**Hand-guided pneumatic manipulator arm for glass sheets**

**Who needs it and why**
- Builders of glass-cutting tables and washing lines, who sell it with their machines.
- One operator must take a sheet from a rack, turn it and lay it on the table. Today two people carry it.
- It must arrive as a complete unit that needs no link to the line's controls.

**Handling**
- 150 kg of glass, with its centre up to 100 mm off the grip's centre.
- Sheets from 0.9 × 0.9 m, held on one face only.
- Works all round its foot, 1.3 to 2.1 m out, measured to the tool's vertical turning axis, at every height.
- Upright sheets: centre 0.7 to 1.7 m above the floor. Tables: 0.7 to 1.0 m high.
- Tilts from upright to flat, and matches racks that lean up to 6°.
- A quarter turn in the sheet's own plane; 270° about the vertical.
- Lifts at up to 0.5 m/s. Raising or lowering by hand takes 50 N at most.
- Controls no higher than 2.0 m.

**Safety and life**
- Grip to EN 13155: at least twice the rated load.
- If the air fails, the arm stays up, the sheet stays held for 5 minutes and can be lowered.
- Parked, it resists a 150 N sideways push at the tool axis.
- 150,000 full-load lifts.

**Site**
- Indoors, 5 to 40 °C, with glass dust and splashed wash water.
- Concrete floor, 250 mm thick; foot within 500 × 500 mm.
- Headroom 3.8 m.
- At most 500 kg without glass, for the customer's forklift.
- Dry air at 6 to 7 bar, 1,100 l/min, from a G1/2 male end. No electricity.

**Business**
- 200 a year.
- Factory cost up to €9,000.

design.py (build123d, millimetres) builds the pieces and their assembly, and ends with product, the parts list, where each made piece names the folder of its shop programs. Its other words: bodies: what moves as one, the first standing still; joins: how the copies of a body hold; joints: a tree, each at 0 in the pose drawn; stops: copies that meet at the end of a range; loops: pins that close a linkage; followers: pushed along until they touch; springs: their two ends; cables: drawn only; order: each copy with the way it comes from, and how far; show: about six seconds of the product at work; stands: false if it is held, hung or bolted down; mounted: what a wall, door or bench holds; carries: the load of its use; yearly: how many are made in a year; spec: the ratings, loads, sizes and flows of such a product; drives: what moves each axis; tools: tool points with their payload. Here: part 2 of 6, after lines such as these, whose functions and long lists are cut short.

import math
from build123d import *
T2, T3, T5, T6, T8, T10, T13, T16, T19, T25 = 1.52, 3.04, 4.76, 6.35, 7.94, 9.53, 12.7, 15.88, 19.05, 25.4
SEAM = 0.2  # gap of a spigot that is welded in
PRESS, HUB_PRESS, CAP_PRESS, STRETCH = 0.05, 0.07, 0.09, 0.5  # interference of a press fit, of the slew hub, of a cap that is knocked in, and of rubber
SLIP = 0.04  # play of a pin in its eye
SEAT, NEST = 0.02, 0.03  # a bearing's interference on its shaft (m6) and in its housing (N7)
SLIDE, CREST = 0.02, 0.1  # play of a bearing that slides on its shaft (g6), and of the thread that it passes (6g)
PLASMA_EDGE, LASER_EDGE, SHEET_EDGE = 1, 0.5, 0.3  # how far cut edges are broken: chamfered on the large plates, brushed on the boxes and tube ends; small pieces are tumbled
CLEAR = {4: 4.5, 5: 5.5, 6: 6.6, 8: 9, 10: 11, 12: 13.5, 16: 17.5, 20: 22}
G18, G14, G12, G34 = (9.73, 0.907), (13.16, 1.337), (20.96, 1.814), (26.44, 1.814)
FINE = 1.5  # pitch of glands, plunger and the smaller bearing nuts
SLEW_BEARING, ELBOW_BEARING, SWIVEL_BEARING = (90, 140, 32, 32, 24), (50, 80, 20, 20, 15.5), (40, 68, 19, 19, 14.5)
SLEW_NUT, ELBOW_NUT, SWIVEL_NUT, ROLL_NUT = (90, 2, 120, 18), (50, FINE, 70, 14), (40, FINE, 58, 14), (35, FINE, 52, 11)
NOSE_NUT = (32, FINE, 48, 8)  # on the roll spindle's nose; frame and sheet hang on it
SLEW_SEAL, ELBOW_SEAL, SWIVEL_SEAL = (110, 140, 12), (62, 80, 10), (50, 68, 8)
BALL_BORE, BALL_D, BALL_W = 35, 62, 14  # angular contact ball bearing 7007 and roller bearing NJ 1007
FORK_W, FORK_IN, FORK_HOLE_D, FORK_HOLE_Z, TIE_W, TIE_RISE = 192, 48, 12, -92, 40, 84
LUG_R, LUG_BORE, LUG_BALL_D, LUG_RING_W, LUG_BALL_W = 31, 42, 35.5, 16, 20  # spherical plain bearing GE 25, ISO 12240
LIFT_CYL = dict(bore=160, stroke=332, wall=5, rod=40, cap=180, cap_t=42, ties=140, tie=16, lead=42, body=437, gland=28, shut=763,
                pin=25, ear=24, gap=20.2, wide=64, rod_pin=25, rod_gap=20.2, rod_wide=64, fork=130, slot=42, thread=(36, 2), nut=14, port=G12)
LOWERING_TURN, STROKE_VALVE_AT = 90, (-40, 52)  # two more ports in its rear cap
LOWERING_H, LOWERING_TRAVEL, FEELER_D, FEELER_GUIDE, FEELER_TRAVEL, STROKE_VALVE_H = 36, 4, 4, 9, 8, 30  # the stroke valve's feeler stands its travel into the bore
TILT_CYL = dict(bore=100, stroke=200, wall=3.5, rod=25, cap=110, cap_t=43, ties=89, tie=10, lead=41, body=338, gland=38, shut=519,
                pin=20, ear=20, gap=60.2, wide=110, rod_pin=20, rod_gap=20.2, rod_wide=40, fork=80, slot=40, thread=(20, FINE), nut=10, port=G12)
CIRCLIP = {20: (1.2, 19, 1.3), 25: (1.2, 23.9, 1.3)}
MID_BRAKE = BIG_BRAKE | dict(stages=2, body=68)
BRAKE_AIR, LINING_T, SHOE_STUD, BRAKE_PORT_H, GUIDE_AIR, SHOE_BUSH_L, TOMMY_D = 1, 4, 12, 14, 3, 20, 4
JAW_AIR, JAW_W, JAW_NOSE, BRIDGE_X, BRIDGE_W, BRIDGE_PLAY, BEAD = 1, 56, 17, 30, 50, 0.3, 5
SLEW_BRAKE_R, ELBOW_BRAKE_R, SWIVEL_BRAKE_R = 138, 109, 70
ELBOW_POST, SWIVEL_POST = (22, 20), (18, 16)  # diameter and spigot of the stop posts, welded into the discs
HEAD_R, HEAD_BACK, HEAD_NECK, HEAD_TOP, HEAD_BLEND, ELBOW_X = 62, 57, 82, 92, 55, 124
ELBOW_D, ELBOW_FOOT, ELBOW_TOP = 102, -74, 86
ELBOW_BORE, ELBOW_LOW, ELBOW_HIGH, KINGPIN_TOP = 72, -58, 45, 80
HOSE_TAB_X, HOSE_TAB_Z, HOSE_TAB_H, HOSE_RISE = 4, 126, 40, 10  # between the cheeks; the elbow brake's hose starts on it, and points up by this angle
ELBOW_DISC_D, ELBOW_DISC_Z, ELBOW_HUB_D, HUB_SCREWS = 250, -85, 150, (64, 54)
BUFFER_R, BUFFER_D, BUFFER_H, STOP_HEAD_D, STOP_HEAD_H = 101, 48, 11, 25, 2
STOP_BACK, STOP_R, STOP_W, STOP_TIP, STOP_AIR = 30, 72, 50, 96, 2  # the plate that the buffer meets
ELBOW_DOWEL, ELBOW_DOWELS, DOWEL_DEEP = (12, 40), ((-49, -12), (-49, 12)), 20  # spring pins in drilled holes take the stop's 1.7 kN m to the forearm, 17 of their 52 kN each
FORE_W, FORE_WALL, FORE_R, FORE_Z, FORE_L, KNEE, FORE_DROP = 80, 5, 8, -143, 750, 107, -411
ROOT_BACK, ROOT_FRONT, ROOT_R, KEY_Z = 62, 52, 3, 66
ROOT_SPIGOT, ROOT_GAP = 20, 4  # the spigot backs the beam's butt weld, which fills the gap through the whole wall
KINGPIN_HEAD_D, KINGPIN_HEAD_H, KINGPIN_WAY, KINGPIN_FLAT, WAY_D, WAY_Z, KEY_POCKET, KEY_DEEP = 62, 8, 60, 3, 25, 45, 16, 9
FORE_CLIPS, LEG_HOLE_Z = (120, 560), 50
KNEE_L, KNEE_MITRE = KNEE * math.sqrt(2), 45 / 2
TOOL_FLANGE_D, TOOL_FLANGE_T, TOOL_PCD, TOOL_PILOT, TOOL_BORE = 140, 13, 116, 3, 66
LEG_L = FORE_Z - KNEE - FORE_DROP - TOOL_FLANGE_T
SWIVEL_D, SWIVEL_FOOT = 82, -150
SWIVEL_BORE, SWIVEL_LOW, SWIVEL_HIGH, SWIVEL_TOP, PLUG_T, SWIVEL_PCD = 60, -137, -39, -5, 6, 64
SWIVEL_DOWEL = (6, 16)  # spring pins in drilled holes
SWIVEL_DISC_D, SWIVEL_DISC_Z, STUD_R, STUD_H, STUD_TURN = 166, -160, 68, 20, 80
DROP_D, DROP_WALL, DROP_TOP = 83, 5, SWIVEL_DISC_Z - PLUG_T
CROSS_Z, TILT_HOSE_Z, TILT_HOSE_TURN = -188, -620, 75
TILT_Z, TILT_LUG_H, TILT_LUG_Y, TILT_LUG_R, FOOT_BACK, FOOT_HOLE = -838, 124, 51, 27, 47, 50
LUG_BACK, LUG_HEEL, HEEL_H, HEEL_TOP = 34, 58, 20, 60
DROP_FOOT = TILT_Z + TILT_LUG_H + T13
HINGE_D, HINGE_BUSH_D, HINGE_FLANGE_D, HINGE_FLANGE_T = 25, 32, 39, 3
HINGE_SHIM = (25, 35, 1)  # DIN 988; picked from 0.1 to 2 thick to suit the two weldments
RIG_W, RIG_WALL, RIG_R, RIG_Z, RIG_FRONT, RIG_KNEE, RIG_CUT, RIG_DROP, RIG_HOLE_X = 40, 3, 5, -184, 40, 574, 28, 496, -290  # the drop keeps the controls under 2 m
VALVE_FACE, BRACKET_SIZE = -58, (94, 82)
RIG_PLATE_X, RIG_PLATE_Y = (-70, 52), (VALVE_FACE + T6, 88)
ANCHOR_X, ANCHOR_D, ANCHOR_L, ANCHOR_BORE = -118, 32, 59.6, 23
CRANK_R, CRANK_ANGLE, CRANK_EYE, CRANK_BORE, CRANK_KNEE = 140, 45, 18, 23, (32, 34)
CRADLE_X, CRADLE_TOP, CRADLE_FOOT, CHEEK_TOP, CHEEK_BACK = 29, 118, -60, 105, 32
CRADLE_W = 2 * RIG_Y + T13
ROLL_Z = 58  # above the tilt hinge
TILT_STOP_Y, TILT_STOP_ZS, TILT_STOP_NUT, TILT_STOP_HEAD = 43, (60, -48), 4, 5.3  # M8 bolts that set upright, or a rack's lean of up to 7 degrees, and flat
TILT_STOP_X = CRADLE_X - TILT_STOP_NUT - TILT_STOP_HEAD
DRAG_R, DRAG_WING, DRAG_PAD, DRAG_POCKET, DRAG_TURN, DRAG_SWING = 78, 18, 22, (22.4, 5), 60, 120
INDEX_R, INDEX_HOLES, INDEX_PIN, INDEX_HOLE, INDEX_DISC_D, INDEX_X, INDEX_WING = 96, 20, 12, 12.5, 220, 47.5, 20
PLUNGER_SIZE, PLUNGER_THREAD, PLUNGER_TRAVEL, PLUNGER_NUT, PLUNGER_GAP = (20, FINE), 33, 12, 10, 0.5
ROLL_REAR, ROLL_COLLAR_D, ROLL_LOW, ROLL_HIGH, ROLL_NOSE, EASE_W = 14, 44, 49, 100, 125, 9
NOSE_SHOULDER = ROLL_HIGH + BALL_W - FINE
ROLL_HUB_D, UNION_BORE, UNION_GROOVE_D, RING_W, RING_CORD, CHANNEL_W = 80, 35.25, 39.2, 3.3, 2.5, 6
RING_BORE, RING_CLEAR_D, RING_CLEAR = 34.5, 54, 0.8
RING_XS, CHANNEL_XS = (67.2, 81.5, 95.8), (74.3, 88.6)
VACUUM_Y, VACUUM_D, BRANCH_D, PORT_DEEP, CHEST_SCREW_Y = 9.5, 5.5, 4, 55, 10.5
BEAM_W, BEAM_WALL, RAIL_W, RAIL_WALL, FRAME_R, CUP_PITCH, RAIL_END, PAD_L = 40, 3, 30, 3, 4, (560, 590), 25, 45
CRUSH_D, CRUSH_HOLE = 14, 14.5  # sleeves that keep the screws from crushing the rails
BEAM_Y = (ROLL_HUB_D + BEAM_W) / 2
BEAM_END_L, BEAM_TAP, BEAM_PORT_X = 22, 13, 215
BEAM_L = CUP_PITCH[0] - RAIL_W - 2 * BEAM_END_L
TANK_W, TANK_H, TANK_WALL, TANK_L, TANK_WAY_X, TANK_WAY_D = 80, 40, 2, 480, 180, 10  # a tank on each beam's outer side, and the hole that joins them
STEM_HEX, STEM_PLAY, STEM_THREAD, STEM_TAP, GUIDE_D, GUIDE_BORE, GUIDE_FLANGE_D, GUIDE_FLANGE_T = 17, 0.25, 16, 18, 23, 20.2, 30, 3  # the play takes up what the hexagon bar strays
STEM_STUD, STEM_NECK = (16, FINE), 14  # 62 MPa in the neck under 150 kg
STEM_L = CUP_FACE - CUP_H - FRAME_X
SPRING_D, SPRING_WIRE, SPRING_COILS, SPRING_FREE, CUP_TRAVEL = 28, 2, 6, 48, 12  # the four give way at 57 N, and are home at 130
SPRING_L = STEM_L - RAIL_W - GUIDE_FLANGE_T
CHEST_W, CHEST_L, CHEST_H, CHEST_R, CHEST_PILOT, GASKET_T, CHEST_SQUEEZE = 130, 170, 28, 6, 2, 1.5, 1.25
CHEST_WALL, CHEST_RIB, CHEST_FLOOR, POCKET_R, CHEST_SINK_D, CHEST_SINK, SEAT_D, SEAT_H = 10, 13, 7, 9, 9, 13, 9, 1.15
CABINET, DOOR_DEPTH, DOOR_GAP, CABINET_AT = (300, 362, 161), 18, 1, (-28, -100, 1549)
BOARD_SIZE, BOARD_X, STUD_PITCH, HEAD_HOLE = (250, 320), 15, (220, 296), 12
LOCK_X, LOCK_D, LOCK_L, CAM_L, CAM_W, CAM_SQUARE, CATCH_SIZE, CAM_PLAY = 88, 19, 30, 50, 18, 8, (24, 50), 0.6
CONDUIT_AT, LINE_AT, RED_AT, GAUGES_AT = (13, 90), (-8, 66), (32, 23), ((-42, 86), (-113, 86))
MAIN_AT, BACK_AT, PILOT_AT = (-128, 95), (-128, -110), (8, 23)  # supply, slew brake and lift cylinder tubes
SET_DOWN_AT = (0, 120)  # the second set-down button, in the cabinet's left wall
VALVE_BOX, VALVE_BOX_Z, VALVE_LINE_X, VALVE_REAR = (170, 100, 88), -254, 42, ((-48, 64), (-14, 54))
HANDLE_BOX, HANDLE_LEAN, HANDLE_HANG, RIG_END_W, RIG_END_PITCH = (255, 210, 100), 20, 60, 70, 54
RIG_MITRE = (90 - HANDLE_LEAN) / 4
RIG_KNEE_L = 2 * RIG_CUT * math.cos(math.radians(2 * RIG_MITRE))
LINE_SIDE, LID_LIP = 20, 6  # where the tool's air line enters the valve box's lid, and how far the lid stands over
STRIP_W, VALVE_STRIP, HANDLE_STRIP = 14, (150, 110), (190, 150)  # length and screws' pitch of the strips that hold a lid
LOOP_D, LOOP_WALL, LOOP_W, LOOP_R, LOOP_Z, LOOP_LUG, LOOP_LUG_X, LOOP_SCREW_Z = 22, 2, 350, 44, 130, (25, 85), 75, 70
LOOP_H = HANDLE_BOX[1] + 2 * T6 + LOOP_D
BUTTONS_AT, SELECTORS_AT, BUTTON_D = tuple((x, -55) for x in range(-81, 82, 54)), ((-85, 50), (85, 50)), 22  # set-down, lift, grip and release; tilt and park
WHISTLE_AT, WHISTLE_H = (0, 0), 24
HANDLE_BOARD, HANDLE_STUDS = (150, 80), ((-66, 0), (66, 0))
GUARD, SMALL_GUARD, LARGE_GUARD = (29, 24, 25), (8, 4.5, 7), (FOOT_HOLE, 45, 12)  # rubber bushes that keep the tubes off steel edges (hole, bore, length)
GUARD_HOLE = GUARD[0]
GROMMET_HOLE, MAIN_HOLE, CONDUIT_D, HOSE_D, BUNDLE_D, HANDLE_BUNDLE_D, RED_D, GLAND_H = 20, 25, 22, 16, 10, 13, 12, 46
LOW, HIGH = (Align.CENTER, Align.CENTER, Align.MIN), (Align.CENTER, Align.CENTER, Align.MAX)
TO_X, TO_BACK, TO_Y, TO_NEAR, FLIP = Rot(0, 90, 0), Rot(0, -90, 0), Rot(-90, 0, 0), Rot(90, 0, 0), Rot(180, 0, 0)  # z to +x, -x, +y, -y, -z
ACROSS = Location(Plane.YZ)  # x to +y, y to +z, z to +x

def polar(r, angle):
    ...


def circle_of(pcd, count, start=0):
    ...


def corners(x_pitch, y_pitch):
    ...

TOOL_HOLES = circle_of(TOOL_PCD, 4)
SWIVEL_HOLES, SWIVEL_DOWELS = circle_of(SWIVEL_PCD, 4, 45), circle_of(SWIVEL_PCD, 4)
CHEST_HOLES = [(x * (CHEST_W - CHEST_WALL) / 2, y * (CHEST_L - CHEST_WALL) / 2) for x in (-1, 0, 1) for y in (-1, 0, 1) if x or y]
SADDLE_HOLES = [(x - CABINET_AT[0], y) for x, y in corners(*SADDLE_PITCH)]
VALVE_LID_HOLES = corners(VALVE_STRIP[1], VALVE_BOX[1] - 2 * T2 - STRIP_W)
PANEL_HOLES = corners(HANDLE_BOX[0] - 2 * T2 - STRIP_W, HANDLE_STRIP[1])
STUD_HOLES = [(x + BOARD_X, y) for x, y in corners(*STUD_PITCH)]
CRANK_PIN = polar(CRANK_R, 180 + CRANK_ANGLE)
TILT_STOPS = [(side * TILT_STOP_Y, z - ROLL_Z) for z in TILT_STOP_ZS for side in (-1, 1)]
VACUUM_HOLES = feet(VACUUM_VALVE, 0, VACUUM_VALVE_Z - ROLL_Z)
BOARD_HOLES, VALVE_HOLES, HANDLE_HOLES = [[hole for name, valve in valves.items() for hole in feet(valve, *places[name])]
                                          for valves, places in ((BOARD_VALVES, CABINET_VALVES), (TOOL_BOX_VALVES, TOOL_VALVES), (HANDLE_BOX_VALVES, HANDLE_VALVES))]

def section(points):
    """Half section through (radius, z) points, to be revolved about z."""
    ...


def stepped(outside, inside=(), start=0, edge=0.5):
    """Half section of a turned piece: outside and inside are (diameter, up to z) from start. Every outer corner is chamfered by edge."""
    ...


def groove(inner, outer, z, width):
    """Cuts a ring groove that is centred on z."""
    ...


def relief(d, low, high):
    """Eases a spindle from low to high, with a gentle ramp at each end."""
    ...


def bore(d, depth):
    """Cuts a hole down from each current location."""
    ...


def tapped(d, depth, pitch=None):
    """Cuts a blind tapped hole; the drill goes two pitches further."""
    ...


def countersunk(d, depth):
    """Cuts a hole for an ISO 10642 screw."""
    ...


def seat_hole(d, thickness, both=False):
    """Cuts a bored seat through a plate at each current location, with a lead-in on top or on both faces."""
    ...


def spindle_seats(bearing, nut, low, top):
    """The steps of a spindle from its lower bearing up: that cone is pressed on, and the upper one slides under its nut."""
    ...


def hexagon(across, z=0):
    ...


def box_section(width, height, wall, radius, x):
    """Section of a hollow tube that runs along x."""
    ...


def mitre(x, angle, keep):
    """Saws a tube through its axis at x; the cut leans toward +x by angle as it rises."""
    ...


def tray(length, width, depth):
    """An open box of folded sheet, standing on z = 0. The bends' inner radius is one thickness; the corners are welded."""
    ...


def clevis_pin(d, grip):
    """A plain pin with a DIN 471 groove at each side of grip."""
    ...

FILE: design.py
def make_nose_plate():
    with BuildPart() as plate:
        with BuildSketch():
            with Locations((0, HEAD_TOP)):
                Rectangle(2 * FORK_IN, HEAD_TOP + HEAD_R, align=(Align.CENTER, Align.MAX))
        extrude(amount=T10)
    return plate.part


def make_hose_tab():
    """Takes the gland of the elbow brake's hose, so that both ends of that hose ride on the head"""
    with BuildPart() as tab:
        Box(HOSE_TAB_H, 2 * FORK_IN, T6, align=LOW)
        Hole(20 / 2)
    return tab.part


def make_elbow_stop():
    """Lies round the housing's foot, and is welded under nose plate and cheeks. Its tongue takes the buffer's 19 kN in its own plane, with 90 MPa, and doesn't touch the brake"""
    with BuildPart() as stop:
        with BuildSketch() as outline:
            Circle(STOP_R)
            Rectangle(STOP_TIP, STOP_W, align=(Align.MIN, Align.CENTER))
            fillet(outline.vertices().filter_by_position(Axis.X, STOP_BACK, STOP_R), BEAD)
            split(bisect_by=Plane.YZ.offset(STOP_BACK))
            Circle(ELBOW_D / 2 + SEAM, mode=Mode.SUBTRACT)
            with Locations((ELBOW_BRAKE_R, 0)):
                Circle(MID_BRAKE["guide"] / 2 + STOP_AIR, mode=Mode.SUBTRACT)
        extrude(amount=T13)
    return stop.part


def make_elbow_cap():
    with BuildPart() as cap:
        revolve(stepped([(ELBOW_BEARING[1] - NEST + CAP_PRESS, 0), (2 * FORK_IN - 6, 3)], start=-5), Axis.Z)
    return cap.part


def make_kingpin():
    """The pilot tubes come up its hollow end and leave into the forearm. It is pressed in with its flat squared to the block's side;
    the key bolt then finds its pocket within 4 degrees either way"""
    d, foot = ELBOW_BEARING[0], FORE_Z - FORE_W / 2
    top = KINGPIN_TOP - foot
    with BuildPart() as pin:
        revolve(stepped([(KINGPIN_HEAD_D, KINGPIN_HEAD_H), (d + PRESS, FORE_W - 1), *spindle_seats(ELBOW_BEARING, ELBOW_NUT, ELBOW_LOW - foot, top)], edge=1), Axis.Z)
        relief(d, ELBOW_LOW + ELBOW_BEARING[2] + 2 - foot, ELBOW_HIGH - 2 - foot)
        with Locations(FLIP):
            bore(25 - FINE, KINGPIN_WAY)
            bore(25, 15)
        with Locations(Pos(d / 2 + 1, 0, WAY_Z) * TO_X):
            bore(WAY_D - 3, d / 2 + 1)
        with Locations(Pos(0, -d / 2 - 1, KEY_Z) * TO_NEAR):
            bore(KEY_POCKET, KEY_DEEP + 1)
        split(bisect_by=Plane.XZ.offset(KINGPIN_HEAD_D / 2 - KINGPIN_FLAT), keep=Keep.BOTTOM)
    return pin.part


def make_elbow_hub():
    """Carries the brake disc; the seal sits on its nose."""
    foot = FORE_Z + FORE_W / 2
    with BuildPart() as hub:
        revolve(stepped([(ELBOW_HUB_D, ELBOW_DISC_Z), (ELBOW_SEAL[0], ELBOW_LOW)], [(ELBOW_BEARING[0] + 0.1, ELBOW_LOW)], start=foot, edge=1), Axis.Z)
        with Locations(*corners(*HUB_SCREWS)):
            Hole(CLEAR[6] / 2, -foot)
        with Locations(*ELBOW_DOWELS):
            Hole(ELBOW_DOWEL[0] / 2, -foot)
    return hub.part


def make_elbow_disc():
    with BuildPart() as disc:
        with BuildSketch():
            Circle(ELBOW_DISC_D / 2)
            Circle(ELBOW_SEAL[0] / 2 + SEAM, mode=Mode.SUBTRACT)
            with Locations((-BUFFER_R, 0)):
                Circle(ELBOW_POST[1] / 2, mode=Mode.SUBTRACT)
        extrude(amount=T8)
        with Locations(*[(x, y, T8) for x, y in corners(*HUB_SCREWS)]):
            countersunk(6, T8)
        with Locations(*ELBOW_DOWELS):
            Hole(ELBOW_DOWEL[0] / 2)
    return disc.part


def make_elbow_post():
    """Its head keeps the buffer on"""
    with BuildPart() as post:
        revolve(stepped([(ELBOW_POST[1] - SEAM, 0), (ELBOW_POST[0], BUFFER_H), (STOP_HEAD_D, BUFFER_H + STOP_HEAD_H)], start=1 - T8), Axis.Z)
    return post.part


# Forearm

def root_spigot():
    side = FORE_W - 2 * FORE_WALL - 2 * SEAM
    with BuildSketch() as outline:
        RectangleRounded(side, side, FORE_R - FORE_WALL)
    return outline.sketch


def make_root_block():
    with BuildPart() as block:
        with BuildSketch(Plane.YZ.offset(-ROOT_BACK)):
            with Locations((0, FORE_W / 2)):
                RectangleRounded(FORE_W, FORE_W, ROOT_R)
        extrude(amount=ROOT_BACK + ROOT_FRONT)
        extrude(Pos(ROOT_FRONT, 0, FORE_W / 2) * ACROSS * root_spigot(), ROOT_SPIGOT)
        Hole(ELBOW_BEARING[0] / 2)
        with Locations(FLIP):
            bore(KINGPIN_HEAD_D + 1, KINGPIN_HEAD_H)
        with Locations(Pos(ROOT_FRONT + ROOT_SPIGOT, 0, WAY_Z) * TO_X):
            bore(WAY_D, ROOT_FRONT + ROOT_SPIGOT)
        with Locations(Pos(0, -FORE_W / 2, KEY_Z) * TO_NEAR):
            bore(12, FORE_W / 2)
        with Locations(*[(x, y, FORE_W) for x, y in corners(*HUB_SCREWS)]):
            tapped(6, 13)
        with Locations(*[(x, y, FORE_W) for x, y in ELBOW_DOWELS]):
            bore(ELBOW_DOWEL[0], DOWEL_DEEP)
    return block.part


def make_forearm_beam():
    with BuildPart() as tube:
        extrude(box_section(FORE_W, FORE_W, FORE_WALL, FORE_R, ROOT_FRONT + ROOT_GAP), FORE_L)
        chamfer(tube.edges().group_by(Axis.X)[0], SHEET_EDGE)
        mitre(FORE_L - KNEE, KNEE_MITRE, Keep.BOTTOM)
        with Locations(*[Pos(x, 0, -FORE_W / 2) * FLIP for x in FORE_CLIPS]):
            bore(5, FORE_WALL)
    return tube.part


def make_forearm_knee():
    with BuildPart() as tube:
        extrude(box_section(FORE_W, FORE_W, FORE_WALL, FORE_R, -FORE_W), KNEE_L + 2 * FORE_W)
        mitre(0, -KNEE_MITRE, Keep.TOP)
        mitre(KNEE_L, KNEE_MITRE, Keep.BOTTOM)
    return tube.part


def make_forearm_leg():
    with BuildPart() as tube:
        extrude(box_section(FORE_W, FORE_W, FORE_WALL, FORE_R, -FORE_W), LEG_L + FORE_W)
        mitre(0, -KNEE_MITRE, Keep.TOP)
        with Locations(Pos(LEG_L + TOOL_FLANGE_T - LEG_HOLE_Z, FORE_W / 2, 0) * TO_Y):  # for the swivel brake's tube
            bore(SMALL_GUARD[0], FORE_WALL)
    return tube.part


def make_forearm_flange():
    with BuildPart() as flange:
        revolve(stepped([(TOOL_FLANGE_D, TOOL_FLANGE_T)], [(SWIVEL_D + 0.1, TOOL_PILOT + 0.5), (TOOL_BORE, TOOL_FLANGE_T)], edge=1), Axis.Z)
        with Locations(*TOOL_HOLES):
            Hole(10 / 2)
    return flange.part


# Swivel and drop tube

def make_swivel_housing():
    d = SWIVEL_BEARING[1] - NEST
    with BuildPart() as housing:
        revolve(stepped([(SWIVEL_D, TOOL_PILOT)], [(d, SWIVEL_LOW + SWIVEL_BEARING[2]), (SWIVEL_BORE, SWIVEL_HIGH), (d, TOOL_PILOT)], start=SWIVEL_FOOT), Axis.Z)
    return housing.part


def make_swivel_flange():
    with BuildPart() as flange:
        revolve(stepped([(TOOL_FLANGE_D, TOOL_FLANGE_T)], [(SWIVEL_D + SEAM, TOOL_FLANGE_T)], edge=1), Axis.Z)
        with Locations(*TOOL_HOLES):
            Hole(CLEAR[10] / 2)
    return flange.part


def make_swivel_spindle():
    """Plugs the drop tube; the pilot tubes pass through it"""
    d = SWIVEL_BEARING[0]
    with BuildPart() as spindle:
        revolve(stepped([(DROP_D - 2 * DROP_WALL - 2 * SEAM, DROP_TOP), (DROP_D, SWIVEL_DISC_Z), (SWIVEL_SEAL[0], SWIVEL_LOW),
                         *spindle_seats(SWIVEL_BEARING, SWIVEL_NUT, SWIVEL_LOW, SWIVEL_TOP)],
                        [(WAY_D, SWIVEL_TOP)], start=DROP_TOP - PLUG_T, edge=1), Axis.Z)
        relief(d, SWIVEL_LOW + SWIVEL_BEARING[2] + 2, SWIVEL_HIGH - 2)
        with Locations(*[(x, y, SWIVEL_DISC_Z) for x, y in SWIVEL_HOLES]):
            bore(5, 2 * PLUG_T)
        with Locations(*[(x, y, SWIVEL_DISC_Z) for x, y in SWIVEL_DOWELS]):
            bore(SWIVEL_DOWEL[0], 2 * PLUG_T)
    return spindle.part


def make_swivel_disc():
    with BuildPart() as disc:
        with BuildSketch():
            Circle(SWIVEL_DISC_D / 2)
            Circle(SWIVEL_SEAL[0] / 2 + SEAM, mode=Mode.SUBTRACT)
            with Locations(polar(STUD_R, STUD_TURN)):
                Circle(SWIVEL_POST[1] / 2, mode=Mode.SUBTRACT)
        extrude(amount=T8)
        with Locations(*[(x, y, T8) for x, y in SWIVEL_HOLES]):
            countersunk(5, T8)
        with Locations(*SWIVEL_DOWELS):
            Hole(SWIVEL_DOWEL[0] / 2)
    return disc.part


def make_swivel_post():
    with BuildPart() as post:
        revolve(stepped([(SWIVEL_POST[1] - SEAM, 0), (SWIVEL_POST[0], STUD_H)], start=1 - T8, edge=0.8), Axis.Z)
    return post.part


def make_drop_tube():
    with BuildPart() as tube:
        with Locations((0, 0, DROP_FOOT)):
            Cylinder(DROP_D / 2, DROP_TOP - DROP_FOOT, align=LOW)
        Hole(DROP_D / 2 - DROP_WALL, -DROP_FOOT)
        with Locations(Pos(0, -DROP_D / 2, CROSS_Z) * TO_NEAR):
            bore(GUARD_HOLE, DROP_D / 2)
        with Locations(Rot(0, 0, TILT_HOSE_TURN) * Pos(DROP_D / 2, 0, TILT_HOSE_Z) * TO_X):
            bore(20, DROP_D / 2)
    return tube.part


def make_foot_plate():
    """Flush with the tube in front, where the index disc passes."""
    with BuildPart() as plate:
        with BuildSketch():
            with Locations((-FOOT_BACK, 0)):
                RectangleRounded(FOOT_BACK + DROP_D / 2, 2 * TILT_LUG_Y, 6, align=(Align.MIN, Align.CENTER))
            Circle(FOOT_HOLE / 2, mode=Mode.SUBTRACT)
        extrude(amount=T13)
    return plate.part


def make_tilt_lug():
    """The cradle's stop bolts meet its front edge when the sheet is upright, and its heel when it is flat."""
    with BuildPart() as lug:
        with BuildSketch():
            Polygon((TILT_STOP_X, 0), (TILT_STOP_X, TILT_LUG_H), (-LUG_BACK, TILT_LUG_H), (-LUG_BACK, HEEL_TOP), (-LUG_HEEL, HEEL_H - TILT_STOP_X),
                    (-LUG_HEEL, -TILT_STOP_X), (0, -TILT_STOP_X), align=None)
            Circle(TILT_LUG_R)
        extrude(amount=T13)
        seat_hole(HINGE_BUSH_D, T13, both=True)
    return lug.part


def make_rig_plate():
    """A collar on the drop tube, for outrigger and valve box."""
    with BuildPart() as plate:
        with BuildSketch():
            with Locations((RIG_PLATE_X[0], RIG_PLATE_Y[0])):
                RectangleRounded(RIG_PLATE_X[1] - RIG_PLATE_X[0], RIG_PLATE_Y[1] - RIG_PLATE_Y[0], 12, align=Align.MIN)
            Circle(DROP_D / 2 + SEAM, mode=Mode.SUBTRACT)
        extrude(amount=T13)
    return plate.part


def make_valve_bracket():
    """Backs the whole end wall of the valve box"""
    with BuildPart() as plate:
        with BuildSketch():
            RectangleRounded(*BRACKET_SIZE, 4)
            with Locations((0, CROSS_Z - VALVE_BOX_Z - VALVE_BOX[2] / 2)):
                Circle(GUARD_HOLE / 2, mode=Mode.SUBTRACT)
        extrude(amount=T6)
    return plate.part


def make_outrigger():
    with BuildPart() as tube:
        extrude(box_section(RIG_W, RIG_W, RIG_WALL, RIG_R, -RIG_KNEE - RIG_W), RIG_KNEE + RIG_W + RIG_FRONT)
        mitre(RIG_CUT - RIG_KNEE, -RIG_MITRE, Keep.TOP)
        with Locations(Pos(RIG_HOLE_X, -RIG_W / 2, 0) * TO_NEAR):
            bore(GROMMET_HOLE, RIG_WALL)
    return tube.part


def make_outrigger_knee():
    with BuildPart() as tube:
        extrude(box_section(RIG_W, RIG_W, RIG_WALL, RIG_R, -RIG_W), RIG_KNEE_L + 2 * RIG_W)
        mitre(0, -RIG_MITRE, Keep.TOP)
        mitre(RIG_KNEE_L, RIG_MITRE, Keep.BOTTOM)
    return tube.part


def make_outrigger_drop():
    with BuildPart() as tube:
        extrude(box_section(RIG_W, RIG_W, RIG_WALL, RIG_R, 0), RIG_DROP)
        mitre(RIG_CUT, -RIG_MITRE, Keep.TOP)
    return tube.part


def make_outrigger_end():
    with BuildPart() as plate:
        with BuildSketch():
            RectangleRounded(RIG_END_W, RIG_END_W, 6)
            Circle(GUARD_HOLE / 2, mode=Mode.SUBTRACT)
        extrude(amount=T6)
        with Locations(*corners(RIG_END_PITCH, RIG_END_PITCH)):
            Hole(6 / 2)
    return plate.part


def make_anchor_sleeve():
    """Welded under the outrigger; the tilt cylinder hangs on it."""
    with BuildPart() as sleeve:
        revolve(stepped([(ANCHOR_D, ANCHOR_L / 2)], [(ANCHOR_BORE, ANCHOR_L / 2)], start=-ANCHOR_L / 2), Axis.Z)
    return sleeve.part


def make_anchor_pin():
    return clevis_pin(TILT_CYL["pin"], TILT_CYL["wide"])


def make_crank_pin():
    return clevis_pin(TILT_CYL["rod_pin"], TILT_CYL["rod_wide"])


def make_hinge_pin():
    return clevis_pin(HINGE_D, CRADLE_W + 2 * HINGE_SHIM[2])


# Cradle and frame

def make_cradle_cheek():
    with BuildPart() as cheek:
        with BuildSketch():
            Polygon((CRADLE_X, CRADLE_FOOT), (CRADLE_X, CHEEK_TOP), (CRADLE_X - CRANK_EYE, CHEEK_TOP), polar(CHEEK_BACK, 160), polar(CHEEK_BACK, 230), align=None)
            Circle(CHEEK_BACK)
            split(bisect_by=Plane.YZ.offset(CRADLE_X), keep=Keep.BOTTOM)
        extrude(amount=T13)
        Hole(HINGE_D / 2)
    return cheek.part


def make_crank():
    """The cradle's other cheek, drawn out to the tilt cylinder's rod."""
    with BuildPart() as crank:
        with BuildSketch():
            rim = [Vector(CRANK_PIN) + polar(CRANK_EYE, angle) for angle in (120, 290)]
            Polygon((CRADLE_X, CRADLE_FOOT), (CRADLE_X, CHEEK_TOP), (CRADLE_X - CRANK_EYE, CHEEK_TOP), polar(CHEEK_BACK, 160), Vector(CRANK_PIN) + CRANK_KNEE, *rim, align=None)
            with Locations(CRANK_PIN):
                Circle(CRANK_EYE)
        extrude(amount=T13)
        Hole(HINGE_D / 2)
        with Locations(CRANK_PIN):
            Hole(CRANK_BORE / 2)
    return crank.part


def make_cradle_plate():
    with BuildPart() as plate:
        with BuildSketch():
            with Locations((0, CRADLE_FOOT - ROLL_Z)):
                RectangleRounded(CRADLE_W, CRADLE_TOP - CRADLE_FOOT, 4, align=(Align.CENTER, Align.MIN))
            SlotCenterPoint((-INDEX_R / 2, 0), (-INDEX_R, 0), 2 * INDEX_WING)
            SlotCenterPoint((DRAG_R / 2, 0), (DRAG_R, 0), 2 * DRAG_WING)
        extrude(amount=T16)
        seat_hole(BALL_BORE, T16)
        with Locations((-INDEX_R, 0)):
            Hole(PLUNGER_SIZE[0] / 2)
        with Locations((DRAG_R, 0, T16)):
            bore(*DRAG_POCKET)
            bore(12, T16)
        with Locations(*TILT_STOPS):
            Hole(8 / 2)
        with Locations(*[(x, y, T16) for x, y in VACUUM_HOLES]):
            countersunk(4, T16)
    return plate.part


def make_drag_shoe():
    """Lies in the cradle plate's pocket, which takes the braking force; the index disc keeps it in"""
    with BuildPart() as shoe:
        Cylinder(DRAG_PAD / 2, T3, align=LOW)
    return shoe.part


def make_drag_lining():
    with BuildPart() as lining:
        Cylinder(DRAG_PAD / 2, LINING_T, align=LOW)
    return lining.part


def make_roll_spindle():
    """Stands still in the cradle. Each vacuum circuit runs through it to the chest, and branches off to its channel in the hub.
    The bearings slide on, back to back, and the nose's nut sets their play. Its thread and the cross holes lie under the sealing diameter,
    so that the O-rings meet ramps only"""
    tap_drill = round(G18[0] - G18[1], 1)
    with BuildPart() as spindle:
        revolve(stepped([(BALL_BORE - SLIP, CRADLE_X + T16), (ROLL_COLLAR_D, ROLL_LOW), (BALL_BORE - SLIDE, NOSE_SHOULDER), (NOSE_NUT[0] - CREST, ROLL_NOSE)], start=ROLL_REAR, edge=1), Axis.Z)
        relief(BALL_BORE, NOSE_SHOULDER - 3, ROLL_NOSE + EASE_W)
        for side, channel in zip((-1, 1), CHANNEL_XS):
            relief(BALL_BORE, channel - EASE_W / 2, channel + EASE_W / 2)
            with Locations(Pos(side * VACUUM_Y, 0, ROLL_REAR) * FLIP):
                bore(VACUUM_D, ROLL_NOSE)
                bore(tap_drill, PORT_DEEP)
                with Locations((0, 0, -PORT_DEEP)):
                    Cone(0, tap_drill / 2, 0.3 * tap_drill, align=HIGH, mode=Mode.SUBTRACT)
                bore(G18[0], 8)
            with Locations(Pos(side * ROLL_COLLAR_D / 2, 0, channel) * Rot(0, side * 90, 0)):
                bore(BRANCH_D, ROLL_COLLAR_D / 2 - VACUUM_Y)
            with Locations((0, side * CHEST_SCREW_Y, ROLL_NOSE)):
                tapped(5, 9)
    return spindle.part


def make_roll_hub():
    """Three O-rings part its two vacuum channels; its shoulders touch the bearings' outer rings only"""
    rear, top = ROLL_LOW + BALL_W, ROLL_HIGH + BALL_W
    with BuildPart() as hub:
        revolve(stepped([(ROLL_HUB_D, top)], [(BALL_D - NEST, rear), (RING_CLEAR_D, rear + RING_CLEAR), (UNION_BORE, ROLL_HIGH - RING_CLEAR), (RING_CLEAR_D, ROLL_HIGH), (BALL_D - NEST, top)],
                        start=INDEX_X), Axis.Z)
        revolve(section([(ROLL_HUB_D / 2 - 3, INDEX_X), (ROLL_HUB_D / 2, INDEX_X), (ROLL_HUB_D / 2, INDEX_X + 3)]), Axis.Z, mode=Mode.SUBTRACT)  # for the index disc's weld
        for x in RING_XS:
            groove(BALL_BORE, UNION_GROOVE_D, x, RING_W)
        for side, x in zip((-1, 1), CHANNEL_XS):
            groove(BALL_BORE, UNION_GROOVE_D, x, CHANNEL_W)
            with Locations(Pos(side * ROLL_HUB_D / 2, 0, x) * Rot(0, side * 90, 0)):
                tapped(G18[0], 9, G18[1])
                bore(VACUUM_D, ROLL_HUB_D / 2)
    return hub.part


def make_index_disc():
    with BuildPart() as disc:
        with BuildSketch():
            Circle(INDEX_DISC_D / 2)
            Circle(ROLL_HUB_D / 2 + SEAM, mode=Mode.SUBTRACT)
        extrude(amount=T13)
        with PolarLocations(INDEX_R, INDEX_HOLES):
            Hole(INDEX_HOLE / 2)
    return disc.part


def make_cross_beam():
    """Welded tight, it is 0.4 l more reserve for one vacuum circuit; its port vents it while it is welded"""
    with BuildPart() as tube:
        extrude(box_section(BEAM_W, RAIL_W, BEAM_WALL, FRAME_R, -BEAM_L / 2), BEAM_L)
        with Locations(Pos(BEAM_PORT_X, BEAM_W / 2, 0) * TO_Y):
            bore(G18[0], BEAM_WALL)
        with Locations(Pos(TANK_WAY_X, -BEAM_W / 2, 0) * TO_NEAR):
            bore(TANK_WAY_D, BEAM_WALL)
    return tube.part


def make_vacuum_tank():
    """Welded to its beam all round, and open to it through one hole: 1.3 l more reserve for that circuit"""
    with BuildPart() as tube:
        extrude(box_section(TANK_W, TANK_H, TANK_WALL, FRAME_R, -TANK_L / 2), TANK_L)
        with Locations(Pos(TANK_WAY_X, TANK_W / 2, (RAIL_W - TANK_H) / 2) * TO_Y):
            bore(TANK_WAY_D, TANK_WALL)
    return tube.part


def make_tank_end():
    with BuildPart() as end:
        with BuildSketch():
            RectangleRounded(TANK_W - TANK_WALL, TANK_H - TANK_WALL, FRAME_R - TANK_WALL / 2)
        extrude(amount=T3)
    return end.part


def make_beam_end():
    with BuildPart() as end:
        with BuildSketch():
            RectangleRounded(BEAM_W, RAIL_W, FRAME_R)
        extrude(amount=BEAM_END_L)
        with Locations((0, 0, BEAM_END_L)):
            tapped(8, BEAM_TAP)
    return end.part

def make_rail():
    length = CUP_PITCH[1] + 2 * RAIL_END
    with BuildPart() as tube:
        extrude(box_section(RAIL_W, RAIL_W, RAIL_WALL, FRAME_R, -length / 2), length)
        chamfer(tube.edges().filter_by(Plane.YZ), SHEET_EDGE)
        with GridLocations(CUP_PITCH[1], 0, 2, 1):
            Hole(GUIDE_D / 2)
        with Locations(*[Pos(side * BEAM_Y, 0, 0) * TO_NEAR for side in (-1, 1)]):
            Hole(CRUSH_HOLE / 2)
    return tube.part


def make_rail_sleeve():
    with BuildPart() as sleeve:
        Cylinder(CRUSH_D / 2, RAIL_W, align=LOW)
        Hole(CLEAR[8] / 2)
    return sleeve.part


def make_rail_pad():
    with BuildPart() as pad:
        with BuildSketch():
            RectangleRounded(PAD_L, RAIL_W, 2)
        extrude(amount=T10)
        with Locations((0, 0, T10)):
            countersunk(8, T10)
    return pad.part


def make_cup_guide():
    """Its nose centres the spring and ends the cup's travel."""
    top = GUIDE_FLANGE_T + SPRING_L - CUP_TRAVEL
    with BuildPart() as guide:
        revolve(stepped([(GUIDE_D + PRESS, 0), (GUIDE_FLANGE_D, GUIDE_FLANGE_T), (GUIDE_D, top)], [(STEM_HEX, GUIDE_FLANGE_T), (GUIDE_BORE, top)], start=0.5 - RAIL_W, edge=0.4), Axis.Z)
        extrude(hexagon(STEM_HEX + STEM_PLAY), RAIL_W, both=True, mode=Mode.SUBTRACT)
    return guide.part


def make_cup_stem():
    """Hexagon bar"""
    with BuildPart() as stem:
        extrude(hexagon(STEM_HEX), STEM_L)
        revolve(stepped([(STEM_STUD[0], STEM_L + STEM_THREAD)], start=STEM_L - 2, edge=1), Axis.Z)
        groove(STEM_NECK, STEM_HEX, STEM_L + 1.5, 3)
        with Locations(FLIP):
            tapped(8, STEM_TAP)
    return stem.part


def make_cup_spring():
    with BuildPart() as spring:
        Cylinder(SPRING_D / 2, SPRING_L, align=LOW)
        Hole(SPRING_D / 2 - SPRING_WIRE)
    return spring.part


def chest_pockets(z):
    width = CHEST_W / 2 - CHEST_WALL - CHEST_RIB / 2
    with BuildSketch(Plane.XY.offset(z)) as pockets:
        with GridLocations(width + CHEST_RIB, 0, 2, 1):
            RectangleRounded(width, CHEST_L - 2 * CHEST_WALL, POCKET_R)
    return pockets.sketch


def make_vacuum_chest():
    """The reserve of vacuum, one chamber for each circuit."""
    with BuildPart() as chest:
        with BuildSketch():
            RectangleRounded(CHEST_W, CHEST_L, CHEST_R)
        extrude(amount=CHEST_H)
        extrude(chest_pockets(CHEST_FLOOR), CHEST_H, mode=Mode.SUBTRACT)
        with Locations(FLIP):
            bore(NOSE_NUT[0] + CREST, CHEST_PILOT)
            with GridLocations(2 * VACUUM_Y, 0, 2, 1):
                bore(SEAT_D, CHEST_PILOT + SEAT_H)
                bore(VACUUM_D, CHEST_FLOOR)
        with Locations((0, CHEST_SCREW_Y, CHEST_H), (0, -CHEST_SCREW_Y, CHEST_H)):
            bore(CHEST_SINK_D, CHEST_SINK)
            bore(CLEAR[5], CHEST_H)
        with Locations(*[(x, y, CHEST_H) for x, y in CHEST_HOLES]):
            tapped(4, 9)
    return chest.part


def chest_cover(thickness):
    with BuildPart() as cover:
        with BuildSketch():
            RectangleRounded(CHEST_W, CHEST_L, CHEST_R)
            with Locations(*CHEST_HOLES):
                Circle(CLEAR[4] / 2, mode=Mode.SUBTRACT)
        extrude(amount=thickness)
    return cover.part


def make_chest_gasket():
    """The lid squeezes it by a sixth."""
    with BuildPart() as gasket:
        add(chest_cover(GASKET_T))
        extrude(chest_pockets(0), GASKET_T, mode=Mode.SUBTRACT)
    return gasket.part


def make_chest_lid():
    return chest_cover(T3)


# Cabinet, valve box and handle box

def make_cabinet():
    length, width, _ = CABINET
    with BuildPart() as box:
        add(tray(*CABINET))
        for places, d in ((SADDLE_HOLES, CLEAR[6]), (STUD_HOLES, 5), ([MAIN_AT], MAIN_HOLE), ([BACK_AT], GROMMET_HOLE)):
            with Locations(*places):
                Hole(d / 2, T2)
        for (x, z), d in ((CONDUIT_AT, 25.5), (LINE_AT, GROMMET_HOLE)):
            with Locations(Pos(x, width / 2, z) * TO_Y):
                bore(d, T2)
        for (y, z), d in ((RED_AT, 20.5), (PILOT_AT, SMALL_GUARD[0]), *[(at, 10.2) for at in GAUGES_AT]):
            with Locations(Pos(length / 2, y, z) * TO_X):
                bore(d, T2)
        with Locations(Pos(-length / 2, *SET_DOWN_AT) * TO_BACK):
            bore(BUTTON_D + 0.4, T2)
    return box.part


def make_door():
    with BuildPart() as door:
        add(tray(*CABINET[:2], DOOR_DEPTH))
        with Locations((LOCK_X, 0)):
            Hole(LOCK_D / 2 + SEAM, T2)
    return door.part


def make_catch():
    with BuildPart() as catch:
        Box(*CATCH_SIZE, T3, align=LOW)
    return catch.part


def make_lock_cam():
    with BuildPart() as cam:
        with BuildSketch():
            SlotCenterPoint(((CAM_L - CAM_W / 2) / 2, 0), (0, 0), CAM_W)
            Rectangle(CAM_SQUARE + SEAM, CAM_SQUARE + SEAM, mode=Mode.SUBTRACT)
        extrude(amount=T3)
    return cam.part


def make_valve_board():
    """Comes off its four studs with all the valves on it, and leaves the cabinet hanging"""
    with BuildPart() as board:
        with BuildSketch():
            with Locations((BOARD_X, 0)):
                RectangleRounded(*BOARD_SIZE, 6)
            for places, d in ((SADDLE_HOLES, HEAD_HOLE), (STUD_HOLES, CLEAR[5])):
                with Locations(*places):
                    Circle(d / 2, mode=Mode.SUBTRACT)
        extrude(amount=T5)
        with Locations(*[Pos(x, y) * FLIP for x, y in BOARD_HOLES]):
            countersunk(4, T5)
    return board.part


def make_valve_box():
    length, width, _ = VALVE_BOX
    with BuildPart() as box:
        add(tray(*VALVE_BOX))
        with Locations(*VALVE_HOLES):
            Hole(CLEAR[4] / 2, T2)
        with Locations(Pos(length / 2, 0, CROSS_Z - VALVE_BOX_Z) * TO_X):
            bore(GUARD_HOLE, T2)
        with Locations(*[Pos(x, width / 2, z) * TO_Y for x, z in VALVE_REAR]):
            bore(GROMMET_HOLE, T2)
    return box.part


def lid_strip(length, pitch):
    with BuildPart() as strip:
        Box(length, STRIP_W, T5, align=LOW)
        with GridLocations(pitch, 0, 2, 1):
            Hole(4 / 2)
    return strip.part


def make_valve_strip():
    return lid_strip(*VALVE_STRIP)


def make_handle_strip():
    return lid_strip(*HANDLE_STRIP)


def make_valve_lid():
    with BuildPart() as lid:
        with BuildSketch():
            with Locations((-LID_LIP / 2, 0)):
                RectangleRounded(VALVE_BOX[0] + LID_LIP, VALVE_BOX[1], 2)
            with Locations(*VALVE_LID_HOLES):
                Circle(CLEAR[4] / 2, mode=Mode.SUBTRACT)
            with Locations((VALVE_LINE_X, -LINE_SIDE)):
                Circle(GROMMET_HOLE / 2, mode=Mode.SUBTRACT)
        extrude(amount=T2)
    return lid.part


def make_handle_box():
    width = HANDLE_BOX[1]
    with BuildPart() as box:
        add(tray(*HANDLE_BOX))
        with Locations(*HANDLE_STUDS):
            Hole(5 / 2, T2)
        with Locations(Pos(0, width / 2, HANDLE_HANG) * TO_Y):
            bore(GUARD_HOLE, T2)
            with Locations(*corners(RIG_END_PITCH, RIG_END_PITCH)):
                bore(CLEAR[6], T2)
        with Locations(*[Pos(x, y, LOOP_SCREW_Z) * (TO_Y if y > 0 else TO_NEAR) for x, y in corners(2 * LOOP_LUG_X, width)]):
            bore(CLEAR[6], T2)
    return box.part


def make_handle_plate():
    """Spans the box inside, and takes the hands' force from the loop to the outrigger"""
    with BuildPart() as plate:
        with BuildSketch():
            Rectangle(HANDLE_BOX[0] - 2 * T2 - 2 * SEAM, RIG_END_W)
            Circle(GUARD_HOLE / 2, mode=Mode.SUBTRACT)
            with Locations(*corners(RIG_END_PITCH, RIG_END_PITCH), *[(side * LOOP_LUG_X, LOOP_SCREW_Z - HANDLE_HANG) for side in (-1, 1)]):
                Circle(CLEAR[6] / 2, mode=Mode.SUBTRACT)
        extrude(amount=T6)
    return plate.part


def make_handle_board():
    """Carries the handle's manifold and alarm valve on two flush studs"""
    with BuildPart() as board:
        with BuildSketch():
            RectangleRounded(*HANDLE_BOARD, 6)
            with Locations(*HANDLE_STUDS):
                Circle(CLEAR[5] / 2, mode=Mode.SUBTRACT)
        extrude(amount=T5)
        with Locations(*[Pos(x, y) * FLIP for x, y in HANDLE_HOLES]):
            countersunk(4, T5)
    return board.part


def make_handle_panel():
    with BuildPart() as panel:
        with BuildSketch():
            RectangleRounded(*HANDLE_BOX[:2], 2)
            for places, d in ((PANEL_HOLES, CLEAR[4]), (BUTTONS_AT + SELECTORS_AT, BUTTON_D + 0.4), ([WHISTLE_AT], 10.2)):
                with Locations(*places):
                    Circle(d / 2, mode=Mode.SUBTRACT)
        extrude(amount=T2)
        chamfer([edge for face in panel.faces().filter_by(Plane.XY) for edge in face.outer_wire().edges()], SHEET_EDGE)
    return panel.part


def make_loop_handle():
    """Bent from one tube, whose ends are welded together at the top."""
    with BuildPart() as loop:
        with BuildLine() as path:
            x, y = LOOP_W / 2, LOOP_H / 2
            FilletPolyline((SEAM, y), (x, y), (x, -y), (-x, -y), (-x, y), (-SEAM, y), radius=LOOP_R)
        with BuildSketch(Plane((SEAM, y, 0), z_dir=(1, 0, 0))):
            Circle(LOOP_D / 2)
            Circle(LOOP_D / 2 - LOOP_WALL, mode=Mode.SUBTRACT)
        sweep(path=path.wire())
    return loop.part


def make_loop_lug():
    with BuildPart() as lug:
        with BuildSketch():
            with Locations((0, -LOOP_LUG[0] / 2)):
                RectangleRounded(*LOOP_LUG, 4, align=(Align.CENTER, Align.MIN))
        extrude(amount=T6)
        Hole(6 / 2)
    return lug.part


# Standard parts and bought units

# Heads as (diameter or across flats, height, key)
CAP_HEADS = {4: (7, 4, 3), 5: (8.5, 5, 4), 6: (10, 6, 5), 8: (13, 8, 6), 10: (16, 10, 8), 12: (18, 12, 10), 16: (24, 16, 14)}  # ISO 4762
BUTTON_HEADS = {4: (7.6, 2.2, 2.5), 5: (9.5, 2.75, 3), 6: (10.5, 3.3, 4), 8: (14, 4.4, 5)}  # ISO 7380
SUNK_HEADS = {4: (8.96, 2.48, 2.5), 5: (11.2, 3.1, 3), 6: (13.44, 3.72, 4), 8: (17.92, 4.96, 5)}  # ISO 10642
HEX_HEADS, NUTS, WASHERS = {6: (10, 4), 8: (13, TILT_STOP_HEAD), 10: (16, 6.4), 12: (18, 7.5)}, {5: (8, 4.7), 10: (16, 8.4), 20: (30, 18)}, {10: (10.5, 20, 2), 12: (13, 24, 2.5), 20: (21, 37, 3)}
LARGE_WASHER, GLAND_THREAD = (9, 28, 3), 10
SPRING_PINS = {6: (1.2, 1.2), 12: (2.5, 2.2), 16: (3, 2.2)}  # wall and taper


def shank(d, length):
    return [(0, -length), (d / 2 - 0.6, -length), (d / 2, 0.6 - length)]


def cap_screw(d, length):
    head, height, key = CAP_HEADS[d]
    with BuildPart() as screw:
        revolve(section(shank(d, length) + [(d / 2, 0), (head / 2, 0), (head / 2, 0.9 * height), (head / 2 - 0.1 * height, height), (0, height)]), Axis.Z)
        extrude(hexagon(key, height), -0.55 * height, mode=Mode.SUBTRACT)
    return screw.part


def button_screw(d, length):
    head, height, key = BUTTON_HEADS[d]
    with BuildPart() as screw:
        revolve(section(shank(d, length) + [(d / 2, 0), (head / 2, 0), (head / 2, 0.15 * height), (0.43 * head, 0.55 * height), (0.62 * key, height), (0, height)]), Axis.Z)
        extrude(hexagon(key, height), -0.6 * height, mode=Mode.SUBTRACT)
    return screw.part


def sunk_screw(d, length):
    head, height, key = SUNK_HEADS[d]
    with BuildPart() as screw:
        revolve(section(shank(d, length) + [(d / 2, -height), (head / 2, 0), (0, 0)]), Axis.Z)
        extrude(hexagon(key), -0.6 * height, mode=Mode.SUBTRACT)
    return screw.part


def set_screw(d, length):
    with BuildPart() as screw:
        revolve(section(shank(d, length) + [(d / 2, 0), (0, 0)]), Axis.Z)
        extrude(hexagon(d / 2), -0.4 * d, mode=Mode.SUBTRACT)
    return screw.part


def hex_bolt(d, length):
    with BuildPart() as bolt:
        revolve(section(shank(d, length) + [(d / 2, 0), (0, 0)]), Axis.Z)
        extrude(hexagon(HEX_HEADS[d][0]), HEX_HEADS[d][1])
    return bolt.part


def nut(d, across, height):
    with BuildPart() as ring:
        extrude(hexagon(across), height)
        Hole(d / 2)
    return ring.part


def lock_nut(d):
    """ISO 7040, with its nylon ring."""
    across, height = NUTS[d]
    with BuildPart() as ring:
        extrude(hexagon(across), height)
        with Locations((0, 0, height)):
            Cone(0.47 * across, 0.4 * across, 0.3 * d, align=LOW)
        Hole(d / 2)
    return ring.part


def plain_pin(d, length):
    """A dowel or a clinch stud."""
    with BuildPart() as pin:
        revolve(stepped([(d, length)], edge=0.1 * d), Axis.Z)
    return pin.part


def spring_pin(d, length):
    """ISO 8752, as it is fitted. It is half a millimetre larger when free, and gives where the holes don't quite line up."""
    wall, taper = SPRING_PINS[d]
    with BuildPart() as pin:
        Cylinder(d / 2, length, align=LOW)
        chamfer(pin.edges().filter_by(GeomType.CIRCLE), taper, wall / 2)
        Hole(d / 2 - wall)
        Box(d, 0.12 * d, length, align=(Align.MIN, Align.CENTER, Align.MIN), mode=Mode.SUBTRACT)
    return pin.part


def plain_ring(inner, outer, height):
    with BuildPart() as ring:
        Cylinder(outer / 2, height, align=LOW)
        Hole(inner / 2)
    return ring.part


def anchor_rod(length):
    with BuildPart() as rod:
        revolve(section(shank(20, length) + [(10, 0), (0, 0)]), Axis.Z)
    return rod.part


ROLLER_LEAN = 14


def roller_set(bearing):
    """Radius and height of the rollers' middle, their radius and their length."""
    d, outer, width, inner_w, _ = bearing
    return (d + outer) / 4, width / 2, 0.115 * (outer - d), 0.64 * inner_w


def taper_outer(bearing):
    _, outer, _, _, width = bearing
    pitch, middle, roller, _ = roller_set(bearing)
    race = [(pitch + (z - middle) * math.tan(math.radians(ROLLER_LEAN)) + (roller + 0.05) / math.cos(math.radians(ROLLER_LEAN)), z) for z in (width, 0)]
    with BuildPart() as ring:
        revolve(section([(outer / 2 - 1, 0), (outer / 2, 1), (outer / 2, width), *race]), Axis.Z)
    return ring.part


def taper_inner(bearing):
    """Its rollers and their cage are drawn as one ring"""
    d, _, width, inner_w, _ = bearing
    pitch, middle, roller, length = roller_set(bearing)
    lean = math.radians(ROLLER_LEAN)
    low, high = [(pitch + (z - middle) * math.tan(lean) + roller / math.cos(lean), z) for z in (middle - length / 2 - 1, middle + length / 2 - 1)]
    with BuildPart() as ring:
        revolve(section([(d / 2, width - inner_w), (d / 2 + roller / 2, width - inner_w), (d / 2 + roller / 2, low[1]), low, high, (pitch + 1, high[1] + 1), (pitch + 1, width),
                         (d / 2 + 1, width), (d / 2, width - 1)]), Axis.Z)
    return ring.part


BALL_PITCH_R, BALL_R, BALLS = 24.25, 4, 11


def ball_outer():
    """With its balls and its two seals."""
    lip, shoulder = 22.3, BALL_PITCH_R + BALL_R / 2
    with BuildPart() as ring:
        revolve(stepped([(BALL_D, BALL_W)], [(55, 0.5), (2 * lip, 1.5), (2 * shoulder, BALL_W - 1.5), (2 * lip, BALL_W - 0.5), (55, BALL_W)], edge=0.8), Axis.Z)
        with Locations(*[(x, y, BALL_W / 2) for x, y in circle_of(2 * BALL_PITCH_R, BALLS)]):
            Sphere(BALL_R)
    return ring.part


def ball_inner():
    """With its raceway."""
    with BuildPart() as ring:
        revolve(stepped([(44, BALL_W)], [(BALL_BORE, BALL_W)], edge=0.8), Axis.Z)
        with Locations((0, 0, BALL_W / 2)):
            Torus(BALL_PITCH_R, BALL_R + 0.03, mode=Mode.SUBTRACT)
    return ring.part


ROLLER_D, ROLLER_RACE, ROLLER_RIB, ROLLERS = 6.5, 42, 3.7, 16


def roller_outer():
    """With its two ribs and its rollers."""
    race = ROLLER_RACE + 2 * ROLLER_D
    with BuildPart() as ring:
        revolve(stepped([(BALL_D, BALL_W)], [(race - 2.5, ROLLER_RIB), (race, BALL_W - ROLLER_RIB), (race - 2.5, BALL_W)], edge=0.8), Axis.Z)
        with Locations(*[(x, y, BALL_W / 2) for x, y in circle_of(ROLLER_RACE + ROLLER_D + 0.06, ROLLERS)]):
            Cylinder(ROLLER_D / 2, ROLLER_D)
    return ring.part


def roller_inner():
    """Its one rib lies toward the arm."""
    with BuildPart() as ring:
        revolve(stepped([(ROLLER_RACE + 2.5, ROLLER_RIB), (ROLLER_RACE, BALL_W)], [(BALL_BORE, BALL_W)]), Axis.Z)
    return ring.part


def lip_seal(seal):
    """A steel ring in rubber, tight on its shaft; the lip is drawn as it stands free."""
    shaft, outer, width = (seal[0] - STRETCH) / 2, seal[1] / 2, seal[2]
    with BuildPart() as ring:
        revolve(section([(shaft, 0.5), (shaft + 0.5, 0), (outer - 1.5, 0), (outer - 1.5, 2), (outer + STRETCH, width - 2.5), (outer - 1, width - 1), (outer - 3, width - 1),
                         (outer - 3, 2), (shaft + 2, 2), (shaft + 2, width), (shaft, width)]), Axis.Z)
    return ring.part


def bearing_nut(size):
    d, _, outer, height = size
    with BuildPart() as ring:
        revolve(section([(d / 2, 0), (0.44 * outer, 0), (outer / 2, 0.3 * height), (outer / 2, height), (d / 2, height)]), Axis.Z)
        with PolarLocations(outer / 2, 4):
            Box(outer / 14, outer / 12, height, align=LOW, mode=Mode.SUBTRACT)
    return ring.part


def face_nut(size):
    """Four holes in its face take a pin spanner; the four screws between them lock it on the thread."""
    d, _, outer, height = size
    pitch, pin = (d + outer) / 4, (outer - d) / 4
    with BuildPart() as ring:
        revolve(stepped([(0.88 * outer, 2), (outer, height)], [(d, height)]), Axis.Z)
        with Locations((0, 0, height)):
            with PolarLocations(pitch, 4):
                bore(pin, height / 2)
            with PolarLocations(pitch, 4, 45):
                bore(pin, 1)
        with BuildSketch(Plane.XY.offset(height)):
            with PolarLocations(pitch, 4, 45):
                RegularPolygon(pin / 4, 6, major_radius=False)
        extrude(amount=-4, mode=Mode.SUBTRACT)
    return ring.part


def make_lug_bush():
    """The outer ring of a spherical plain bearing, which lets the lift cylinder find its own line."""
    with BuildPart() as ring:
        revolve(stepped([(LUG_BORE, LUG_RING_W / 2)], start=-LUG_RING_W / 2), Axis.Z)
        Sphere(LUG_BALL_D / 2 + 0.03, mode=Mode.SUBTRACT)
    return ring.part


def make_lug_ball():
    with BuildPart() as ball:
        Sphere(LUG_BALL_D / 2)
        Box(LUG_BORE, LUG_BORE, LUG_BALL_W, mode=Mode.INTERSECT)
        Hole(LIFT_CYL["pin"] / 2)
    return ball.part


# A circlip's lugs (height, width), its back, its plier holes and its gap
CIRCLIP_SHAPES = {20: (4, 4, 2.6, 2, 3.6), 25: (4.4, 4, 3, 2, 4.2)}


def circlip(d):
    thickness, root, _ = CIRCLIP[d]
    lug, wide, back, hole, gap = CIRCLIP_SHAPES[d]
    inner, across = root / 2, (gap + wide) / 2
    with BuildPart() as clip:
        with BuildSketch() as flat:
            with Locations((0, 0.2 * back)):
                Circle(inner + 0.8 * back)
            with Locations((-across, -0.6 * inner), (across, -0.6 * inner)):
                Rectangle(wide, inner + lug, align=(Align.CENTER, Align.MAX))
            Circle(inner + lug, mode=Mode.INTERSECT)
            Circle(inner, mode=Mode.SUBTRACT)
            Rectangle(gap, inner + 2 * lug, align=(Align.CENTER, Align.MAX), mode=Mode.SUBTRACT)
            fillet(flat.vertices(), 0.15 * back)
            down = math.sqrt((inner + lug - hole) ** 2 - across ** 2)
            with Locations((-across, -down), (across, -down)):
                Circle(hole / 2, mode=Mode.SUBTRACT)
        extrude(amount=thickness)
    return clip.part


def o_ring(inner, cord):
    with BuildPart() as ring:
        Torus((inner + cord) / 2, cord / 2)
    return ring.part


def bush(inner, outer, length):
    with BuildPart() as sleeve:
        revolve(stepped([(outer, length / 2)], [(inner, length / 2)], start=-length / 2, edge=0.3), Axis.Z)
    return sleeve.part


def make_hinge_bush():
    with BuildPart() as sleeve:
        revolve(stepped([(HINGE_BUSH_D, 0), (HINGE_FLANGE_D, HINGE_FLANGE_T)], [(HINGE_D, HINGE_FLANGE_T)], start=-12, edge=0.3), Axis.Z)
    return sleeve.part


def cylinder_port(c, z, turn):
    """Cuts a port into the side of the cap that stands on z, and its way to the bore."""
    with Locations(Rot(0, 0, turn) * Pos(c["cap"] / 2, 0, z + c["cap_t"] / 2) * TO_X):
        bore(c["port"][0], 14)
        bore(c["port"][0] / 2, c["cap"] / 2 - c["bore"] / 2 + 20)
    with Locations(Rot(0, 0, turn) * Pos(c["bore"] / 2 - 16, 0, z + c["cap_t"] / 2) * (FLIP if z == c["lead"] else Pos())):
        bore(c["port"][0] / 2, c["cap_t"])


def cylinder_cap(c, z, *port_turns):
    """The square cap of a tie-rod cylinder, from z up, with its ports."""
    with BuildPart() as cap:
        with BuildSketch(Plane.XY.offset(z)):
            RectangleRounded(c["cap"], c["cap"], c["cap"] / 16)
            with Locations(*corners(c["ties"], c["ties"])):
                Circle(c["tie"] / 2, mode=Mode.SUBTRACT)
        extrude(amount=c["cap_t"])
        for turn in port_turns:
            cylinder_port(c, z, turn)
    return cap.part


def cylinder_rear(c, *port_turns):
    """Rear cap with its clevis; the pin's axis is y."""
    with BuildPart() as rear:
        add(cylinder_cap(c, c["lead"], *port_turns))
        with BuildSketch(Plane.XZ):
            Circle(c["ear"])
            Rectangle(2 * c["ear"], c["lead"], align=(Align.CENTER, Align.MIN))
            Circle(c["pin"] / 2, mode=Mode.SUBTRACT)
        extrude(amount=c["wide"] / 2, both=True)
        Box(2 * c["ear"], c["gap"], 2 * c["lead"] - 12, mode=Mode.SUBTRACT)
    return rear.part


def make_lift_rear_cap():
    """With the ports of the lowering valve and the stroke valve"""
    with BuildPart() as rear:
        add(cylinder_rear(LIFT_CYL, 0, LOWERING_TURN))
        with Locations(Pos(*STROKE_VALVE_AT, LIFT_CYL["lead"]) * FLIP):
            bore(G14[0], 12)
            bore(FEELER_GUIDE + 1, LIFT_CYL["cap_t"])
    return rear.part


def cylinder_front(c, port_turn):
    end = c["lead"] + c["body"]
    with BuildPart() as front:
        add(cylinder_cap(c, end - c["cap_t"], port_turn))
        revolve(stepped([(1.6 * c["rod"], end + c["gland"])], start=end - 2, edge=2), Axis.Z)
        Hole(c["rod"] / 2 + 0.05, 2 * end)
    return front.part


def cylinder_barrel(c):
    with BuildPart() as barrel:
        with Locations((0, 0, c["lead"] + c["cap_t"])):
            Cylinder(c["bore"] / 2 + c["wall"], c["body"] - 2 * c["cap_t"], align=LOW)
        Hole(c["bore"] / 2, c["shut"])
    return barrel.part


def tie_rod(c):
    """With its nut behind the rear cap."""
    with BuildPart() as rod:
        Cylinder(c["tie"] / 2, c["body"], align=LOW)
        extrude(hexagon(1.5 * c["tie"]), -0.8 * c["tie"])
        Cylinder(c["tie"] / 2, c["tie"], align=HIGH)
    return rod.part


def piston_rod(c):
    """From the rod's pin, back along -z."""
    piston = c["lead"] + c["cap_t"] - c["shut"]
    d = c["thread"][0]
    with BuildPart() as rod:
        revolve(stepped([(c["bore"] - 0.2, piston + c["body"] - 2 * c["cap_t"] - c["stroke"]), (c["rod"], -c["fork"] - c["nut"] - 3), (d, 1.5 * d - c["fork"])], start=piston, edge=1), Axis.Z)
        groove(c["bore"] - 12, c["bore"], piston + 10, 8)
    return rod.part


def rod_clevis(c):
    """About its pin."""
    ear, d = 0.9 * c["rod_pin"], c["thread"][0]
    with BuildPart() as fork:
        with BuildSketch(Plane.XZ):
            Circle(ear)
            Rectangle(2 * ear, c["slot"] + 10, align=(Align.CENTER, Align.MAX))
            Circle(c["rod_pin"] / 2, mode=Mode.SUBTRACT)
        extrude(amount=c["rod_wide"] / 2, both=True)
        Box(2 * ear, c["rod_gap"], 2 * c["slot"], mode=Mode.SUBTRACT)
        revolve(stepped([(d + 14, -c["slot"] - 8)], start=-c["fork"], edge=1), Axis.Z)
        with Locations(Pos(0, 0, -c["fork"]) * FLIP):
            bore(d, 1.5 * d + 3)
    return fork.part


def stage_tops(brake):
    """Where each of a brake cylinder's pistons rests."""
    return [6 + (brake["body"] - 10) * (k + 1) / brake["stages"] for k in range(brake["stages"])]


def brake_body(brake):
    """Stands rod down; the air comes in on top, and reaches the lower pistons through the rod."""
    port_x, port_d = brake["port"]
    with BuildPart() as body:
        with BuildSketch():
            RectangleRounded(brake["side"], brake["side"], brake["side"] / 10)
            with PolarLocations(brake["side"] / 2, 4):
                Rectangle(6, 5, mode=Mode.SUBTRACT)  # sensor grooves
        extrude(amount=brake["body"])
        with Locations((port_x, 0, brake["body"] + BRAKE_PORT_H)):
            Cylinder(port_d / 2, BRAKE_PORT_H, align=HIGH)
            bore(4, BRAKE_PORT_H + 5)
        with Locations(*corners(brake["ties"], brake["ties"])):
            Hole(brake["way"] / 2)
        with Locations(FLIP):
            bore(brake["rod"] + 0.1, stage_tops(brake)[-1])
        with Locations(*[(0, 0, z) for z in stage_tops(brake)]):
            bore(brake["bore"], 14)
    return body.part


def brake_piston(brake):
    with BuildPart() as rod:
        revolve(stepped([step for z in stage_tops(brake) for step in ((brake["rod"], z - 9), (brake["bore"] - 0.2, z))], start=-brake["out"]), Axis.Z)
        with Locations(Pos(0, 0, -brake["out"]) * FLIP):
            bore(brake["thread"], SHOE_STUD + 3)
    return rod.part
